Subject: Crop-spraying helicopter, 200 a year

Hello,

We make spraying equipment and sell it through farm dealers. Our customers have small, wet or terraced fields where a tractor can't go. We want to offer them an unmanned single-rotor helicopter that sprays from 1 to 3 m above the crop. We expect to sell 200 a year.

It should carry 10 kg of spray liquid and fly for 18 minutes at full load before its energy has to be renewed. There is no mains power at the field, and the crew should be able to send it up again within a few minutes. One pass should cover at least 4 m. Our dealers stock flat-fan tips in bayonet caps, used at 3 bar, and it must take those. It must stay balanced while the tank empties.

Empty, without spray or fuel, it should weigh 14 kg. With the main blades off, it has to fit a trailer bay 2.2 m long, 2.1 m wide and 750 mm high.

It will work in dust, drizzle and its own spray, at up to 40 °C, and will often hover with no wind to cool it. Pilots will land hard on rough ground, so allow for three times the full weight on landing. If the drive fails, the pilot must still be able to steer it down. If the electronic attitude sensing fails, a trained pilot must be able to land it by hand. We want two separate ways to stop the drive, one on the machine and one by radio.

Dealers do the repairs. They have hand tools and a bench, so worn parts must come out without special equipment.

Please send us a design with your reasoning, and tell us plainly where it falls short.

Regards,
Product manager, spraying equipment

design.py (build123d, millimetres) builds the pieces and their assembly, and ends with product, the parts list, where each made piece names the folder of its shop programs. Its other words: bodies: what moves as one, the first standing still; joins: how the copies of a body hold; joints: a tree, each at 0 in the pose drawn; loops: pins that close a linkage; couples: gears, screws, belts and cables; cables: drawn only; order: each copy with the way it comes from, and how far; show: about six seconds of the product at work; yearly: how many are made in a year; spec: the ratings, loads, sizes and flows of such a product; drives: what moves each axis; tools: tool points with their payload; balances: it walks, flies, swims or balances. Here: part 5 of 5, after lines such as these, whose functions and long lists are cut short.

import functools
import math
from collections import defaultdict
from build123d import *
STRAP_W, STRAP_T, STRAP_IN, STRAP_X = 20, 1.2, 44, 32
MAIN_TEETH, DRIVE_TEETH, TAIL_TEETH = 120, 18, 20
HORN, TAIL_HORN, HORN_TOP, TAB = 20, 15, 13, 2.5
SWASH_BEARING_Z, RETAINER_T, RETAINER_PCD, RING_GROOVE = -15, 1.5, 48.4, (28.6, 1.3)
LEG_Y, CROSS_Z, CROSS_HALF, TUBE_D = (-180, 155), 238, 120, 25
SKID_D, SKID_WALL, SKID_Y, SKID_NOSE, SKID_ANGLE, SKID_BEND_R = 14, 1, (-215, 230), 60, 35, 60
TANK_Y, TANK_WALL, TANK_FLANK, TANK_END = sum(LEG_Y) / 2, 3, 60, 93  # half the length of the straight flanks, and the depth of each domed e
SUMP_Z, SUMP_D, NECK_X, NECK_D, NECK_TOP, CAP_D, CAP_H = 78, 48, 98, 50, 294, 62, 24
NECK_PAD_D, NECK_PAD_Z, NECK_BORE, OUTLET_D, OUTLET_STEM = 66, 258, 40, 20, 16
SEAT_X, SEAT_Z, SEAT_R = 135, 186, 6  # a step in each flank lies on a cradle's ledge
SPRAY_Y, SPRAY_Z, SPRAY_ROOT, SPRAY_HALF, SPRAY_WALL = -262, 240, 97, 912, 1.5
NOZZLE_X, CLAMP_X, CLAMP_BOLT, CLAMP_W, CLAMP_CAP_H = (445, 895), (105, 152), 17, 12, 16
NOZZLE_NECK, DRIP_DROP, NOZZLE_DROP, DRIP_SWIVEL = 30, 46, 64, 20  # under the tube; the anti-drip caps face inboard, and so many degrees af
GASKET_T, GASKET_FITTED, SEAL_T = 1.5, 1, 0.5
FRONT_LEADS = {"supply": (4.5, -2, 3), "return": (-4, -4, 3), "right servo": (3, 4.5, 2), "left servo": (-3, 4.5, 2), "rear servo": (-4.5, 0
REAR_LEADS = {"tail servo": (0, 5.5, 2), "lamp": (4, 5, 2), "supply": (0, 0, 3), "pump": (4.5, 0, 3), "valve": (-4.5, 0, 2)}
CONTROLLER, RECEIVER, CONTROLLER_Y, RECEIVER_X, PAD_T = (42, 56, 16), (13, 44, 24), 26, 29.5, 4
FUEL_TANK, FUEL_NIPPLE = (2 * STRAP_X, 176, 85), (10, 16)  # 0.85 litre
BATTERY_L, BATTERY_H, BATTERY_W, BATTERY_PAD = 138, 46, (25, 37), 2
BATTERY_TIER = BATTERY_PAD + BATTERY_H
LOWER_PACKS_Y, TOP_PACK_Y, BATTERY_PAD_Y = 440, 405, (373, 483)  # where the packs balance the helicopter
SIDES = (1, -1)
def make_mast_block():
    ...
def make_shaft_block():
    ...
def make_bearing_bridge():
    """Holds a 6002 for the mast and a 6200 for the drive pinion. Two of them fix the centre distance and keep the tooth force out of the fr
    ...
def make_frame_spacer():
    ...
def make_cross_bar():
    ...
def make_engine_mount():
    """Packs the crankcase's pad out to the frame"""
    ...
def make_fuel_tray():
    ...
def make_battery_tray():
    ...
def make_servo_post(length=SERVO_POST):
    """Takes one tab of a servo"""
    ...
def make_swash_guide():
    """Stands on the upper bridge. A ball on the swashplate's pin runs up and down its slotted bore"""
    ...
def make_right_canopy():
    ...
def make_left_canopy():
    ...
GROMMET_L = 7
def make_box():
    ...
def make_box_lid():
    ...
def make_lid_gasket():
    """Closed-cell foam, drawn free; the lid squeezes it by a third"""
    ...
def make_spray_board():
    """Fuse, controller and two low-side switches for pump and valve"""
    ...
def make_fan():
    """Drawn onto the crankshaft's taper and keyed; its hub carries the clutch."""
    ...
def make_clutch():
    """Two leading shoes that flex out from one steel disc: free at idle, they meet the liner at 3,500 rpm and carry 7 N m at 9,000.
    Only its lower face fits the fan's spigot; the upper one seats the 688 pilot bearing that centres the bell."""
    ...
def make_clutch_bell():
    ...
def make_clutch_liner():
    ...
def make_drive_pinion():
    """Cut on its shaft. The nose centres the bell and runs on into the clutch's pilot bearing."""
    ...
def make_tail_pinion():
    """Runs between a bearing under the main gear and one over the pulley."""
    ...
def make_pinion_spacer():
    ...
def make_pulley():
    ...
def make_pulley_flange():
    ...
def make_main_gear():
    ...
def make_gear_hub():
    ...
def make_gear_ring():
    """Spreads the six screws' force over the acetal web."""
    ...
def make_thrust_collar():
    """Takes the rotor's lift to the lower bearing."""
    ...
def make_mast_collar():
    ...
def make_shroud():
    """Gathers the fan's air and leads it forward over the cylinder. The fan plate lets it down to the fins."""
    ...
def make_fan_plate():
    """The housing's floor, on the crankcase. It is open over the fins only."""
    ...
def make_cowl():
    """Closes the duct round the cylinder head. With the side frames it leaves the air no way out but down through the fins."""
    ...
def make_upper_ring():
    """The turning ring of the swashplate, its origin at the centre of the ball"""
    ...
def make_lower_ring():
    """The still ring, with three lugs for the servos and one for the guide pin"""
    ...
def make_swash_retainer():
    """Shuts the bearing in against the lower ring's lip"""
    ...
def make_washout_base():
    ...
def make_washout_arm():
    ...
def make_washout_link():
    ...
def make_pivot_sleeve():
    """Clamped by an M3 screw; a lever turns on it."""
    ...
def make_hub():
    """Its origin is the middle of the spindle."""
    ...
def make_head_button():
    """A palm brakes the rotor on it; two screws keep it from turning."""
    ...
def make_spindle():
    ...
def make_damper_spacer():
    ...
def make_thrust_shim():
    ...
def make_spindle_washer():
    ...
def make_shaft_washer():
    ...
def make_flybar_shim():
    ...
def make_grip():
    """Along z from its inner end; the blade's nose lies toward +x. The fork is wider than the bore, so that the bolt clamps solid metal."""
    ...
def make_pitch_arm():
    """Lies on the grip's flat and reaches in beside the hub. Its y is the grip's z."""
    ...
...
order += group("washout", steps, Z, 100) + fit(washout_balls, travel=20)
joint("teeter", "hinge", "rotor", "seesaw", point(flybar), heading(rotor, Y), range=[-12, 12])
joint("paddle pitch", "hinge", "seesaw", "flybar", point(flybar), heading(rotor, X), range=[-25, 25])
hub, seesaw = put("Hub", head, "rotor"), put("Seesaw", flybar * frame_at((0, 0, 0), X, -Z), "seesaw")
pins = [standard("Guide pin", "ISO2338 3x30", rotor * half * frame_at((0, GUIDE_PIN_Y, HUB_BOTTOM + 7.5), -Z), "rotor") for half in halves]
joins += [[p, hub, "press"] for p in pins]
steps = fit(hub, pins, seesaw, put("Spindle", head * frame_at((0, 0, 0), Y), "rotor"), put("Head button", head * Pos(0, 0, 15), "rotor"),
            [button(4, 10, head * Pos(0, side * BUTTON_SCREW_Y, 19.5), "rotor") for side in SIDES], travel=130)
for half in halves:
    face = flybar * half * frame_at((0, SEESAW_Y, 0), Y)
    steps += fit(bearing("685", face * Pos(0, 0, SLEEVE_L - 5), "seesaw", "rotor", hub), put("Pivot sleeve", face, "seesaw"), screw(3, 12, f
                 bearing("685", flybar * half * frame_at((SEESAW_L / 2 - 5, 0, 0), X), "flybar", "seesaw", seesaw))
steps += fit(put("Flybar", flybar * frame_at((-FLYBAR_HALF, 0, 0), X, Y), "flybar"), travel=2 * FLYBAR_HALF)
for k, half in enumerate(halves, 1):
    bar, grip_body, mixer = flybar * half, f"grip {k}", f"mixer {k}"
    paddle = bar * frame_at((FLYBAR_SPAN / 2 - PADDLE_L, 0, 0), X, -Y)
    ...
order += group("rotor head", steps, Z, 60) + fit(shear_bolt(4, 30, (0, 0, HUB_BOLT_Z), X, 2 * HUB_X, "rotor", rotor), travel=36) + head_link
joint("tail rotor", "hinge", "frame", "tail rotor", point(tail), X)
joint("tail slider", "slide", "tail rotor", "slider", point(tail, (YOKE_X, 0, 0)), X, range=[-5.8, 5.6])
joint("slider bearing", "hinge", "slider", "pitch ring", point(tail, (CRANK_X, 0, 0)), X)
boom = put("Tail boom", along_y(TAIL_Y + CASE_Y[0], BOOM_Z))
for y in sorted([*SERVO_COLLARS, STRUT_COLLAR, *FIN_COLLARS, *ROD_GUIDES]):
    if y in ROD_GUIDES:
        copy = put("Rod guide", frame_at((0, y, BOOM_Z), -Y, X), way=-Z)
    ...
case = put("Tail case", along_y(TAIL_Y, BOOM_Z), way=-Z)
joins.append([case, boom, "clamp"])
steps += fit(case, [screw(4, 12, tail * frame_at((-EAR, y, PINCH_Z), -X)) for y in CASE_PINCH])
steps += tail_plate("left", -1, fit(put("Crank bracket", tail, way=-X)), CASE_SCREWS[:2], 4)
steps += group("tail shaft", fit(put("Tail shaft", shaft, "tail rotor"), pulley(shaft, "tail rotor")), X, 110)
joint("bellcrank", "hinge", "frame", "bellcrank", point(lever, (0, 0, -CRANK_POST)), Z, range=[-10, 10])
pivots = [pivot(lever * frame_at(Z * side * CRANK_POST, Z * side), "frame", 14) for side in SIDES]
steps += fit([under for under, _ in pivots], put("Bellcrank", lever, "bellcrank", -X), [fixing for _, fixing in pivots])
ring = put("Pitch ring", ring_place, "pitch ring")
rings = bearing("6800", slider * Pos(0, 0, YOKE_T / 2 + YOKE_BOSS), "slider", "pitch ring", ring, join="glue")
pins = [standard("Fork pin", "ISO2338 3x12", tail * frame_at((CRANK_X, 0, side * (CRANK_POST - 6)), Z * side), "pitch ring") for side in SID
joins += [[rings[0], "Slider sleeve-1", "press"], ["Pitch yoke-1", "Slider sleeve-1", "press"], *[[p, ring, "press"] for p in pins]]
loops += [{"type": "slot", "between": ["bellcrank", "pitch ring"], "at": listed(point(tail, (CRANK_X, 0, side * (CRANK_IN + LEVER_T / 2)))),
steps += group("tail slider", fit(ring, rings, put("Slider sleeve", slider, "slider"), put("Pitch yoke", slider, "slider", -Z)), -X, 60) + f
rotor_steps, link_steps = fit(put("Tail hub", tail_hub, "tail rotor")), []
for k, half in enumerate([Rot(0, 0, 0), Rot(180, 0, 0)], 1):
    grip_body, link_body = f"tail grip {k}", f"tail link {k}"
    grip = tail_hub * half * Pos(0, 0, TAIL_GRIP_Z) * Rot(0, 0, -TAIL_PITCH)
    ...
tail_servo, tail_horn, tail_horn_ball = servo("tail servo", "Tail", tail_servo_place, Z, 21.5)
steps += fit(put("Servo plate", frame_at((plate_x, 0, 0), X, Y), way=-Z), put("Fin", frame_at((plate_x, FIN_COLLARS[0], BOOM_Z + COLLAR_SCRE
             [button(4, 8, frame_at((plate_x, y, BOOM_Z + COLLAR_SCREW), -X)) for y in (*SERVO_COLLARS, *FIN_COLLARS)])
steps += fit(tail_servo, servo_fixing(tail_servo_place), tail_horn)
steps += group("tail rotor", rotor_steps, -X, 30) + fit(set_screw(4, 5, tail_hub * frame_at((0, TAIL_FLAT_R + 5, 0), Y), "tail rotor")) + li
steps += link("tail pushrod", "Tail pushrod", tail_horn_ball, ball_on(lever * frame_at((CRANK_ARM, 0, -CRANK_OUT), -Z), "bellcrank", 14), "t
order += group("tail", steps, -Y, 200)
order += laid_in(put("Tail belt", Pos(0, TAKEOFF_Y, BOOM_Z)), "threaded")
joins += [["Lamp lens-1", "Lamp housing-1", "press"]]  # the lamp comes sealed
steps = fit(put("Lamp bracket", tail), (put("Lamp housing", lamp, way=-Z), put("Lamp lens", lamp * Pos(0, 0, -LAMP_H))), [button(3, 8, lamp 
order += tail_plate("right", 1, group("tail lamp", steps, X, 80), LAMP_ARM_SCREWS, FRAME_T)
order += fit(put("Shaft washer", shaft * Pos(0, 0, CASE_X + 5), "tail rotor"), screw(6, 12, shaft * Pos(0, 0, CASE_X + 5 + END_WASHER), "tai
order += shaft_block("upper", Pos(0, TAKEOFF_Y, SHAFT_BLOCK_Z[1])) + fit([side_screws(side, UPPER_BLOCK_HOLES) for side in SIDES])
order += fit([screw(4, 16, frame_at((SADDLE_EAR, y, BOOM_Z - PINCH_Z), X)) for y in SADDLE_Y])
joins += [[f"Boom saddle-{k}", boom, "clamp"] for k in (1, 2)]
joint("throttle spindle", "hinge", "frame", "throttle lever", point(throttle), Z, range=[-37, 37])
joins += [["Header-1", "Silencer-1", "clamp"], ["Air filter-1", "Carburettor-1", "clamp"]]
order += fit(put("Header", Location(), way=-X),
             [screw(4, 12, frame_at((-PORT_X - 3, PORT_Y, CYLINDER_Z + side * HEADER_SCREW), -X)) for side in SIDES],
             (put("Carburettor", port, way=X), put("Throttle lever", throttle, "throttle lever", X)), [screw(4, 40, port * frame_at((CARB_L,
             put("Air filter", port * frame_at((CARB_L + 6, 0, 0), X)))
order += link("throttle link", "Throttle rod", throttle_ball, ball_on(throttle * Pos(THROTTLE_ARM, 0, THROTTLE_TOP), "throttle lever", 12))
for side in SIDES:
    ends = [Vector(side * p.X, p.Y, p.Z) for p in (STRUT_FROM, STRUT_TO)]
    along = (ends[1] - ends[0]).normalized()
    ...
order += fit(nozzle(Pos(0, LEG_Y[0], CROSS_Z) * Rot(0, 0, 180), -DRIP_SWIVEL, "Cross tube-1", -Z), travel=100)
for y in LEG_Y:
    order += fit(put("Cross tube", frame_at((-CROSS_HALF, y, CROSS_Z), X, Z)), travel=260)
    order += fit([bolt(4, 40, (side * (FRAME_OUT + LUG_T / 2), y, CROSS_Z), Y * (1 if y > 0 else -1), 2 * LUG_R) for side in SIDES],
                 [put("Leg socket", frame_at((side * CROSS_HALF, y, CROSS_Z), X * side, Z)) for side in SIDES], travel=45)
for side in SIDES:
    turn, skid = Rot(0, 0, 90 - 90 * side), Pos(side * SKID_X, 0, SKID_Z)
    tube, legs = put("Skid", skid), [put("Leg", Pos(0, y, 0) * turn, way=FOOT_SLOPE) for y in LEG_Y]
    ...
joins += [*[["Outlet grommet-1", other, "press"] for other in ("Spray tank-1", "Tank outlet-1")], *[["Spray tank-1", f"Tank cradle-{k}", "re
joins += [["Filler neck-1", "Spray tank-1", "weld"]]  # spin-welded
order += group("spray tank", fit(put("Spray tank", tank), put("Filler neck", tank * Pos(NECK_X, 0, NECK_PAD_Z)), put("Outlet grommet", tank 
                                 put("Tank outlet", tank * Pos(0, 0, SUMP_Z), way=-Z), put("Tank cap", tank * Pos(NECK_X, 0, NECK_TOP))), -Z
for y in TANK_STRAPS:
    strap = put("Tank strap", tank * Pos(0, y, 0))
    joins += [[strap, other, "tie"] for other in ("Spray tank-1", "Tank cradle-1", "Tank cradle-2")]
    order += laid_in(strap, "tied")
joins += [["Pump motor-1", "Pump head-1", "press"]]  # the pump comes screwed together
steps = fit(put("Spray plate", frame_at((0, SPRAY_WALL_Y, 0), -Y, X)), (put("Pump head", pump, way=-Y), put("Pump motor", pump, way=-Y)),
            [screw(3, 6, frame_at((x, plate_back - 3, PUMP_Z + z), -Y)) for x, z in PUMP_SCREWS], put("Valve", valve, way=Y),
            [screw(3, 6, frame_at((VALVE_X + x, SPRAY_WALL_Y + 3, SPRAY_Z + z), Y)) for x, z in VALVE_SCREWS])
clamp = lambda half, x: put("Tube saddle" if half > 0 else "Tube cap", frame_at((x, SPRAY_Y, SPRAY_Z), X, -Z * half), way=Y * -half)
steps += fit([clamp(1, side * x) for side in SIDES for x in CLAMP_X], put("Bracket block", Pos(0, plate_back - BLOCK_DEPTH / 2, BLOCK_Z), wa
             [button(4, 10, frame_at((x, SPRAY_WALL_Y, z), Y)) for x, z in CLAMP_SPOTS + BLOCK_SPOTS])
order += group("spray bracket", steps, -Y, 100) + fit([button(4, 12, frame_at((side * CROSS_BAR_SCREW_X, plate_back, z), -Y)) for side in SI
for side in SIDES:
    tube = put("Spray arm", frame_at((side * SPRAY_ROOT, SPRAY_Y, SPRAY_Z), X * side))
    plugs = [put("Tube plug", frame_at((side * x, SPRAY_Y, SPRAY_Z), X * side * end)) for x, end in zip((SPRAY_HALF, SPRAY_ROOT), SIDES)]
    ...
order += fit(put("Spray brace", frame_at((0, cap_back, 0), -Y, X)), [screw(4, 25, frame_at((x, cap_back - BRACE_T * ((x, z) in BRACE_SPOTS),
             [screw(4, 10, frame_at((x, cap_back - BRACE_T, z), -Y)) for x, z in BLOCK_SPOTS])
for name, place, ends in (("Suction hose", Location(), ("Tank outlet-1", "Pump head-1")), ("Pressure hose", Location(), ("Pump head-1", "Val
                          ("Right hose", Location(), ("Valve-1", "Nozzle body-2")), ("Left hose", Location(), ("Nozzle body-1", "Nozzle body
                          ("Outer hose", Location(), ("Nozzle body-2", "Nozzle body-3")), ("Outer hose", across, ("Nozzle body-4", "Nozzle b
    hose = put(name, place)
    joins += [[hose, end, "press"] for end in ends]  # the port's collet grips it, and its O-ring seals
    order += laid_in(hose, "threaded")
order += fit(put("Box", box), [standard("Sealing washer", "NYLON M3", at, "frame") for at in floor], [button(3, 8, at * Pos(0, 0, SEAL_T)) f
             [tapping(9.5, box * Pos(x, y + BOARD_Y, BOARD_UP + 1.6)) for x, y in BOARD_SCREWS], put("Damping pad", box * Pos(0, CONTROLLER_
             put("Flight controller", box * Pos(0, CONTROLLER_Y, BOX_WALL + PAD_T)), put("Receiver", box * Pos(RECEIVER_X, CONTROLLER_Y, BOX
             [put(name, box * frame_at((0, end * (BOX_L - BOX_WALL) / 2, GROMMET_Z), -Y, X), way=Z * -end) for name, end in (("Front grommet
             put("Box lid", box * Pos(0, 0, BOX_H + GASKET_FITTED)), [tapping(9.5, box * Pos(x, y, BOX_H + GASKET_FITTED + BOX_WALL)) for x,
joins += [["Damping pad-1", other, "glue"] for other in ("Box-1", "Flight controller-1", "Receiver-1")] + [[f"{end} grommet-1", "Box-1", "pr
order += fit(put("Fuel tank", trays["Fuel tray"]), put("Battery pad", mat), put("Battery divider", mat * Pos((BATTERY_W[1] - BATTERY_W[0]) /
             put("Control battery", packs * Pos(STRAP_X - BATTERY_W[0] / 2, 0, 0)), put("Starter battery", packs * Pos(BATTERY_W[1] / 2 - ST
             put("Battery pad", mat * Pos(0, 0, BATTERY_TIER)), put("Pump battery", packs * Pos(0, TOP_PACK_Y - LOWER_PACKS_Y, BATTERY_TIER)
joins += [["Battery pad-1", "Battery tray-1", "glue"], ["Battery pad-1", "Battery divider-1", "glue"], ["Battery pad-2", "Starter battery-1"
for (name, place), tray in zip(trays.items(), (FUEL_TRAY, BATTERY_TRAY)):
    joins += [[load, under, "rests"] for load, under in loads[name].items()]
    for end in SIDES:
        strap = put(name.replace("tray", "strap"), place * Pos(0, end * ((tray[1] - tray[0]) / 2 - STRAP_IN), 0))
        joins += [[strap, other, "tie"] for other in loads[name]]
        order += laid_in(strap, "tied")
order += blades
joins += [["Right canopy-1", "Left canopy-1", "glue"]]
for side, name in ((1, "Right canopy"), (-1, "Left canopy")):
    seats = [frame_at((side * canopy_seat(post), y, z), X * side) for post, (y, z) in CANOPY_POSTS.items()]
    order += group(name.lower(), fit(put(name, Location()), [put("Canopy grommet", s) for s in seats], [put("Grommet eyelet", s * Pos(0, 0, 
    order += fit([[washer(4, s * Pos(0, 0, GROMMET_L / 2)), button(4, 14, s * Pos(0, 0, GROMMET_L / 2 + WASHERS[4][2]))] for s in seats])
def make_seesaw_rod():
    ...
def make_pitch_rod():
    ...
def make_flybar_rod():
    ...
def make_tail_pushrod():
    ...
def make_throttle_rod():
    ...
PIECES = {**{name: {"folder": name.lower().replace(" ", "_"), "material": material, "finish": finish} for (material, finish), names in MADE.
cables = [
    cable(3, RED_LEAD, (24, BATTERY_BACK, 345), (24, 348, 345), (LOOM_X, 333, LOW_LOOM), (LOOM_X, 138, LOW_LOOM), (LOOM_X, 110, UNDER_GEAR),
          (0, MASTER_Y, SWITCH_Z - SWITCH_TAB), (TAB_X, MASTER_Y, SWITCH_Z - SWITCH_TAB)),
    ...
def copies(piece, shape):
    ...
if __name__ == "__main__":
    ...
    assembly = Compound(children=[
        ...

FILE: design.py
        *copies("Lock nut M4", make_lock_nut(4)),  # Lock nut M4
        *copies("Gear hub", make_gear_hub()),  # Gear hub
        *copies("Freewheel", make_plain_ring(32, 25, 30)),  # Freewheel
        *copies("Main gear", make_main_gear()),  # Main gear
        *copies("Gear ring", make_gear_ring()),  # Gear ring
        *copies("Button screw M4x14", make_button_screw(4, 14)),  # Button screw M4x14
        *copies("Bearing bridge", make_bearing_bridge()),  # Bearing bridge
        *copies("Bearing 6200 inner", make_inner_ring("6200")),  # Bearing 6200 inner
        *copies("Bearing 6200 outer", make_outer_ring("6200")),  # Bearing 6200 outer
        *copies("Bearing 688 inner", make_inner_ring("688")),  # Bearing 688 inner
        *copies("Bearing 688 outer", make_outer_ring("688")),  # Bearing 688 outer
        *copies("Mast block", make_mast_block()),  # Mast block
        *copies("Bearing 6002 inner", make_inner_ring("6002")),  # Bearing 6002 inner
        *copies("Bearing 6002 outer", make_outer_ring("6002")),  # Bearing 6002 outer
        *copies("Thrust collar", make_thrust_collar()),  # Thrust collar
        *copies("Screw M4x30", make_screw(4, 30)),  # Screw M4x30
        *copies("Mast collar", make_mast_collar()),  # Mast collar
        *copies("Tail pinion", make_tail_pinion()),  # Tail pinion
        *copies("Pulley flange", make_pulley_flange()),  # Pulley flange
        *copies("Pulley", make_pulley()),  # Pulley
        *copies("Set screw M4x5", make_set_screw(4, 5)),  # Set screw M4x5
        *copies("Shaft block", make_shaft_block()),  # Shaft block
        *copies("Bearing 6800 inner", make_inner_ring("6800")),  # Bearing 6800 inner
        *copies("Bearing 6800 outer", make_outer_ring("6800")),  # Bearing 6800 outer
        *copies("Shaft washer", make_shaft_washer()),  # Shaft washer
        *copies("Screw M6x12", make_screw(6, 12)),  # Screw M6x12
        *copies("Engine", make_engine()),  # Engine
        *copies("Crankshaft", make_crankshaft()),  # Crankshaft
        *copies("Fan", make_fan()),  # Fan
        *copies("Lock nut M8", make_lock_nut(8)),  # Lock nut M8
        *copies("Clutch", make_clutch()),  # Clutch
        *copies("Button screw M4x16", make_button_screw(4, 16)),  # Button screw M4x16
        *copies("Washer M8", make_washer(8)),  # Washer M8
        *copies("Fan plate", make_fan_plate()),  # Fan plate
        *copies("Shroud", make_shroud()),  # Shroud
        *copies("Cowl", make_cowl()),  # Cowl
        *copies("Button screw M3x5", make_button_screw(3, 5)),  # Button screw M3x5
        *copies("Drive pinion", make_drive_pinion()),  # Drive pinion
        *copies("Pinion spacer", make_pinion_spacer()),  # Pinion spacer
        *copies("Clutch bell", make_clutch_bell()),  # Clutch bell
        *copies("Clutch liner", make_clutch_liner()),  # Clutch liner
        *copies("Button screw M3x8", make_button_screw(3, 8)),  # Button screw M3x8
        *copies("Engine mount", make_engine_mount()),  # Engine mount
        *copies("Servo post", make_servo_post()),  # Servo post
        *copies("Fuel tray", make_fuel_tray()),  # Fuel tray
        *copies("Clinch nut M3", make_clinch_nut()),  # Clinch nut M3
        *copies("Battery tray", make_battery_tray()),  # Battery tray
        *copies("Frame spacer", make_frame_spacer()),  # Frame spacer
        *copies("Cross bar", make_cross_bar()),  # Cross bar
        *copies("Swash guide", make_swash_guide()),  # Swash guide
        *copies("Silencer", make_silencer()),  # Silencer
        *copies("Boom saddle", make_boom_saddle()),  # Boom saddle
        *copies("Screw M4x16", make_screw(4, 16)),  # Screw M4x16
        *copies("Screw M4x25", make_screw(4, 25)),  # Screw M4x25
        *copies("Button screw M4x10", make_button_screw(4, 10)),  # Button screw M4x10
        *copies("Button screw M4x20", make_button_screw(4, 20)),  # Button screw M4x20
        *copies("Tapping screw 2.9x9.5", make_tapping_screw(9.5)),  # Tapping screw 2.9x9.5
        *copies("Throttle servo", make_servo_case()),  # Throttle servo
        *copies("Throttle servo shaft", make_servo_shaft()),  # Throttle servo shaft
        *copies("Switch", make_switch()),  # Switch
        *copies("Switch nut", make_switch_nut()),  # Switch nut
        *copies("Ignition", make_ignition()),  # Ignition
        *copies("Lower ring", make_lower_ring()),  # Lower ring
        *copies("Bearing 6806 inner", make_inner_ring("6806")),  # Bearing 6806 inner
        *copies("Bearing 6806 outer", make_outer_ring("6806")),  # Bearing 6806 outer
        *copies("Swash retainer", make_swash_retainer()),  # Swash retainer
        *copies("Retaining ring", make_plain_ring(33.5, RING_GROOVE[0], RING_GROOVE[1] - 0.05)),  # Retaining ring
        *copies("Swash pin", make_dowel(3, 40)),  # Swash pin
        *copies("Upper ring", make_upper_ring()),  # Upper ring
        *copies("Swash race", make_swash_race()),  # Swash race
        *copies("Swash ball", make_swash_ball()),  # Swash ball
        *copies("Ring ball", make_link_ball()),  # Ring ball
        *copies("Washout base", make_washout_base()),  # Washout base
        *copies("Pivot washer", make_plain_ring(8, 5.1, 0.5)),  # Pivot washer
        *copies("Pivot sleeve", make_pivot_sleeve()),  # Pivot sleeve
        *copies("Washout link", make_washout_link()),  # Washout link
        *copies("Set screw M3x16", make_set_screw(3, 16)),  # Set screw M3x16
        *copies("Washout arm", make_washout_arm()),  # Washout arm
        *copies("Hub", make_hub()),  # Hub
        *copies("Seesaw", make_seesaw()),  # Seesaw
        *copies("Guide pin", make_dowel(3, 30)),  # Guide pin
        *copies("Spindle", make_spindle()),  # Spindle
        *copies("Head button", make_head_button()),  # Head button
        *copies("Bearing 685 inner", make_inner_ring("685")),  # Bearing 685 inner
        *copies("Bearing 685 outer", make_outer_ring("685")),  # Bearing 685 outer
        *copies("Flybar", make_flybar()),  # Flybar
        *copies("Paddle", make_paddle()),  # Paddle
        *copies("Thin nut M5", make_thin_nut()),  # Thin nut M5
        *copies("Grip", make_grip()),  # Grip
        *copies("Damping ring", make_damping_ring()),  # Damping ring
        *copies("Damper spacer", make_damper_spacer()),  # Damper spacer
        *copies("Bearing 6900 inner", make_inner_ring("6900")),  # Bearing 6900 inner
        *copies("Bearing 6900 outer", make_outer_ring("6900")),  # Bearing 6900 outer
        *copies("Thrust shim", make_thrust_shim()),  # Thrust shim
        *copies("Thrust bearing race", make_plain_ring(24, 11, 5.98)),  # Thrust bearing race
        *copies("Thrust bearing washer", make_plain_ring(23.8, 10, 3)),  # Thrust bearing washer
        *copies("Spindle washer", make_spindle_washer()),  # Spindle washer
        *copies("Screw M6x16", make_screw(6, 16)),  # Screw M6x16
        *copies("Pitch arm", make_pitch_arm()),  # Pitch arm
        *copies("Screw M3x16", make_screw(3, 16)),  # Screw M3x16
        *copies("Mixing arm", make_mixing_arm()),  # Mixing arm
        *copies("Seesaw rod", make_seesaw_rod()),  # Seesaw rod
        *copies("Pitch rod", make_pitch_rod()),  # Pitch rod
        *copies("Flybar shim", make_flybar_shim()),  # Flybar shim
        *copies("Flybar arm", make_flybar_arm()),  # Flybar arm
        *copies("Set screw M4x6", make_set_screw(4, 6)),  # Set screw M4x6
        *copies("Flybar rod", make_flybar_rod()),  # Flybar rod
        *copies("Blade", make_blade()),  # Blade
        *copies("Root washer", make_root_washer()),  # Root washer
        *copies("Shanked bolt M8x45", make_screw(8, 45)),  # Shanked bolt M8x45
        *copies("Tail boom", make_tail_boom()),  # Tail boom
        *copies("Boom collar", make_boom_collar()),  # Boom collar
        *copies("Screw M4x12", make_screw(4, 12)),  # Screw M4x12
        *copies("Rod guide", make_rod_guide()),  # Rod guide
        *copies("Tail case", make_tail_case()),  # Tail case
        *copies("Tail shaft", make_tail_shaft()),  # Tail shaft
        *copies("Tail plate", make_tail_plate()),  # Tail plate
        *copies("Crank bracket", make_crank_bracket()),  # Crank bracket
        *copies("Pitch ring", make_pitch_ring()),  # Pitch ring
        *copies("Slider sleeve", make_slider_sleeve()),  # Slider sleeve
        *copies("Pitch yoke", make_pitch_yoke()),  # Pitch yoke
        *copies("Fork pin", make_dowel(3, 12)),  # Fork pin
        *copies("Bellcrank", make_bellcrank()),  # Bellcrank
        *copies("Tail hub", make_tail_hub()),  # Tail hub
        *copies("Tail grip", make_tail_grip()),  # Tail grip
        *copies("Bearing 686 inner", make_inner_ring("686")),  # Bearing 686 inner
        *copies("Bearing 686 outer", make_outer_ring("686")),  # Bearing 686 outer

        *copies("Tail thrust race", make_plain_ring(12, 6.2, 2.98)),  # Tail thrust race
        *copies("Tail thrust washer", make_plain_ring(11.8, 6, 1.5)),  # Tail thrust washer
        *copies("Washer M4", make_washer(4)),  # Washer M4
        *copies("Screw M4x8", make_screw(4, 8)),  # Screw M4x8
        *copies("Tail blade", make_tail_blade()),  # Tail blade
        *copies("Tail bush", make_tail_bush()),  # Tail bush
        *copies("Shanked bolt M4x25", make_screw(4, 25)),  # Shanked bolt M4x25
        *copies("Tail link", make_tail_link()),  # Tail link
        *copies("Link sleeve", make_link_sleeve()),  # Link sleeve
        *copies("Screw M2x8", make_screw(2, 8)),  # Screw M2x8
        *copies("Tail servo", make_servo_case()),  # Tail servo
        *copies("Tail servo shaft", make_servo_shaft()),  # Tail servo shaft
        *copies("Servo horn 15", make_servo_horn(TAIL_HORN)),  # Servo horn 15
        *copies("Servo plate", make_servo_plate()),  # Servo plate
        *copies("Fin", make_fin()),  # Fin
        *copies("Tail pushrod", make_tail_pushrod()),  # Tail pushrod
        *copies("Tail belt", make_tail_belt()),  # Tail belt
        *copies("Lamp bracket", make_lamp_bracket()),  # Lamp bracket
        *copies("Lamp housing", make_lamp_housing()),  # Lamp housing
        *copies("Lamp lens", make_lamp_lens()),  # Lamp lens
        *copies("Header", make_header()),  # Header
        *copies("Carburettor", make_carburettor()),  # Carburettor
        *copies("Throttle lever", make_throttle_lever()),  # Throttle lever
        *copies("Screw M4x40", make_screw(4, 40)),  # Screw M4x40
        *copies("Air filter", make_air_filter()),  # Air filter
        *copies("Throttle rod", make_throttle_rod()),  # Throttle rod
        *copies("Strut", make_strut()),  # Strut
        *copies("Strut end", make_strut_end()),  # Strut end
        *copies("Screw M4x14", make_screw(4, 14)),  # Screw M4x14
        *copies("Screw M4x10", make_screw(4, 10)),  # Screw M4x10
        *copies("Nozzle body", make_nozzle_body()),  # Nozzle body
        *copies("Nozzle stem", make_nozzle_stem()),  # Nozzle stem
        *copies("Nozzle cap", make_nozzle_cap()),  # Nozzle cap
        *copies("Cross tube", make_cross_tube()),  # Cross tube
        *copies("Leg socket", make_leg_socket()),  # Leg socket
        *copies("Skid", make_skid()),  # Skid
        *copies("Skid plug", make_tube_plug(SKID_D, SKID_D - 2 * SKID_WALL)),  # Skid plug
        *copies("Leg", make_leg()),  # Leg
        *copies("Tank cradle", make_tank_cradle()),  # Tank cradle
        *copies("Button screw M3x20", make_button_screw(3, 20)),  # Button screw M3x20
        *copies("Spray tank", make_spray_tank()),  # Spray tank
        *copies("Outlet grommet", make_grommet(OUTLET_D + 0.3, OUTLET_STEM - 0.5, TANK_WALL, TANK_WALL + 4, 2.4)),  # Outlet grommet
        *copies("Tank outlet", make_tank_outlet()),  # Tank outlet
        *copies("Filler neck", make_filler_neck()),  # Filler neck
        *copies("Tank cap", make_tank_cap()),  # Tank cap
        *copies("Tank strap", make_tank_strap()),  # Tank strap
        *copies("Spray plate", make_spray_plate()),  # Spray plate
        *copies("Pump head", make_pump_head()),  # Pump head
        *copies("Pump motor", make_pump_motor()),  # Pump motor
        *copies("Screw M3x6", make_screw(3, 6)),  # Screw M3x6
        *copies("Valve", make_valve()),  # Valve
        *copies("Tube saddle", make_tube_saddle()),  # Tube saddle
        *copies("Bracket block", make_bracket_block()),  # Bracket block
        *copies("Spray brace", make_spray_brace()),  # Spray brace
        *copies("Spray arm", make_spray_arm()),  # Spray arm
        *copies("Tube plug", make_tube_plug(TUBE_D, TUBE_D - 2 * SPRAY_WALL)),  # Tube plug
        *copies("Tube cap", make_tube_cap()),  # Tube cap
        *copies("Port plug", make_port_plug()),  # Port plug
        *copies("Suction hose", make_hose("Suction hose")),  # Suction hose
        *copies("Pressure hose", make_hose("Pressure hose")),  # Pressure hose
        *copies("Centre hose", make_hose("Centre hose")),  # Centre hose
        *copies("Right hose", make_hose("Right hose")),  # Right hose
        *copies("Left hose", make_hose("Left hose")),  # Left hose
        *copies("Outer hose", make_hose("Outer hose")),  # Outer hose
        *copies("Box", make_box()),  # Box
        *copies("Spray board", make_spray_board()),  # Spray board
        *copies("Damping pad", make_pack(76, 50, PAD_T, 0.5)),  # Damping pad
        *copies("Flight controller", make_pack(*CONTROLLER)),  # Flight controller
        *copies("Receiver", make_pack(*RECEIVER)),  # Receiver
        *copies("Sealing washer", make_plain_ring(7, 3.2, SEAL_T)),  # Sealing washer
        *copies("Front grommet", make_sealing_grommet(FRONT_LEADS)),  # Front grommet
        *copies("Rear grommet", make_sealing_grommet(REAR_LEADS)),  # Rear grommet
        *copies("Lid gasket", make_lid_gasket()),  # Lid gasket
        *copies("Box lid", make_box_lid()),  # Box lid
        *copies("Battery pad", make_pack(2 * STRAP_X - 4, BATTERY_PAD_Y[1] - BATTERY_PAD_Y[0], BATTERY_PAD, 0.5)),  # Battery pad
        *copies("Battery divider", make_pack(BATTERY_PAD, BATTERY_PAD_Y[1] - BATTERY_PAD_Y[0], BATTERY_H, 0.3)),  # Battery divider
        *copies("Fuel tank", make_fuel_tank()),  # Fuel tank
        *copies("Control battery", make_pack(BATTERY_W[0], BATTERY_L, BATTERY_H)),  # Control battery
        *copies("Starter battery", make_pack(BATTERY_W[1], BATTERY_L, BATTERY_H)),  # Starter battery
        *copies("Pump battery", make_pack(BATTERY_H, BATTERY_L, BATTERY_W[1])),  # Pump battery
        *copies("Fuel strap", make_strap((STRAP_X, FUEL_TANK[2], 10))),  # Fuel strap
        *copies("Battery strap", make_strap((STRAP_X, BATTERY_TIER, 2), (BATTERY_H / 2, BATTERY_TIER + BATTERY_PAD + BATTERY_W[1], 2))),  # Battery strap
        *copies("Right canopy", make_right_canopy()),  # Right canopy
        *copies("Canopy grommet", make_grommet(8, 5.5, 2.6, GROMMET_L, 2)),  # Canopy grommet
        *copies("Grommet eyelet", make_plain_ring(5.5, 4.2, GROMMET_L)),  # Grommet eyelet
        *copies("Left canopy", make_left_canopy()),  # Left canopy
    ])

ENGINE_NM, ENGINE_RPM, GEAR_EFFICIENCY = 4.6, 9000, 0.96
MAIN_RATIO = MAIN_TEETH / DRIVE_TEETH
product = {
    "name": "Crop-spraying helicopter drone",
    "yearly": 200,
    "pieces": PIECES,
    "bodies": dict(bodies),
    "joins": joins,
    "joints": joints,
    "loops": loops,
    "couples": [
        {"follows": "drive pinion", "drive": "main rotor", "ratio": MAIN_RATIO, "between": ["Drive pinion-1", "Main gear-1"]},
        {"follows": "crank", "drive": "drive pinion", "friction": True, "ratio": 1, "between": ["Clutch-1", "Clutch liner-1"]},
        {"follows": "tail pinion", "drive": "main rotor", "ratio": MAIN_TEETH / TAIL_TEETH, "between": ["Tail pinion-1", "Tail gear-1"]},
        {"follows": "tail rotor", "drive": "tail pinion", "ratio": 1, "between": ["Pulley-2", "Pulley-1"], "belt": "Tail belt-1"},
    ],
    "drives": [
        {"joint": "main rotor", "by": ["Engine-1", "Crankshaft-1"], "rated": 26, "peak": round(ENGINE_NM * MAIN_RATIO * GEAR_EFFICIENCY), "speed": round(ENGINE_RPM / MAIN_RATIO * 6)},
        *[{"joint": name, "by": list(parts), "rated": 1.2, "peak": 3.5, "speed": 500} for name, parts in swash_servos.items()],
        {"joint": "tail servo", "by": list(tail_servo), "rated": 1.5, "peak": 4, "speed": 600},
        {"joint": "throttle", "by": list(throttle_servo), "rated": 0.2, "peak": 0.6, "speed": 400},
    ],
    # Fuelled, the centre of mass lies 13 mm behind the mast, whether the spray tank is full or empty
    "tools": [{"on": "Spray tank-1", "at": [0, TANK_Y, SEAT_Z], "payload_kg": 10}],  # the tank holds 8.9 litres
    "balances": True,
    "cables": cables,
    "order": order,
    "show": [
        {"move": {"throttle": 25, "main rotor": 150}, "seconds": 1.2},
        {"move": {"right servo": 20, "left servo": -20, "rear servo": 20, "main rotor": 450}, "seconds": 1.5, "steady": True},
        {"move": {"right servo": -6, "left servo": 6, "rear servo": 9, "tail servo": 20, "main rotor": 720}, "seconds": 1.5, "steady": True},
        {"move": {"right servo": -24, "left servo": 24, "rear servo": -24, "tail servo": -20, "throttle": 0, "main rotor": 1080}, "seconds": 2, "steady": True},
    ],
    "spec": {
        "grams": 14000, "size": [None, None, 640], "volts": 11.1, "watts": 55, "run_hours": 0.3,
        "loads": [{"joint": "main rotor", "newton_metres": 26}, {"on": "Spray tank-1", "newtons": 98, "way": [0, 0, -1]}, {"in": "Pressure hose-1", "bar": 3}],
        "flows": [{"of": "water", "bar": 3, "in": [0, TANK_Y, SUMP_Z + 12], "out": [side * x, SPRAY_Y, SPRAY_Z - NOZZLE_DROP - 16], "bore": 3} for side in SIDES for x in NOZZLE_X[1:]],
    },
}
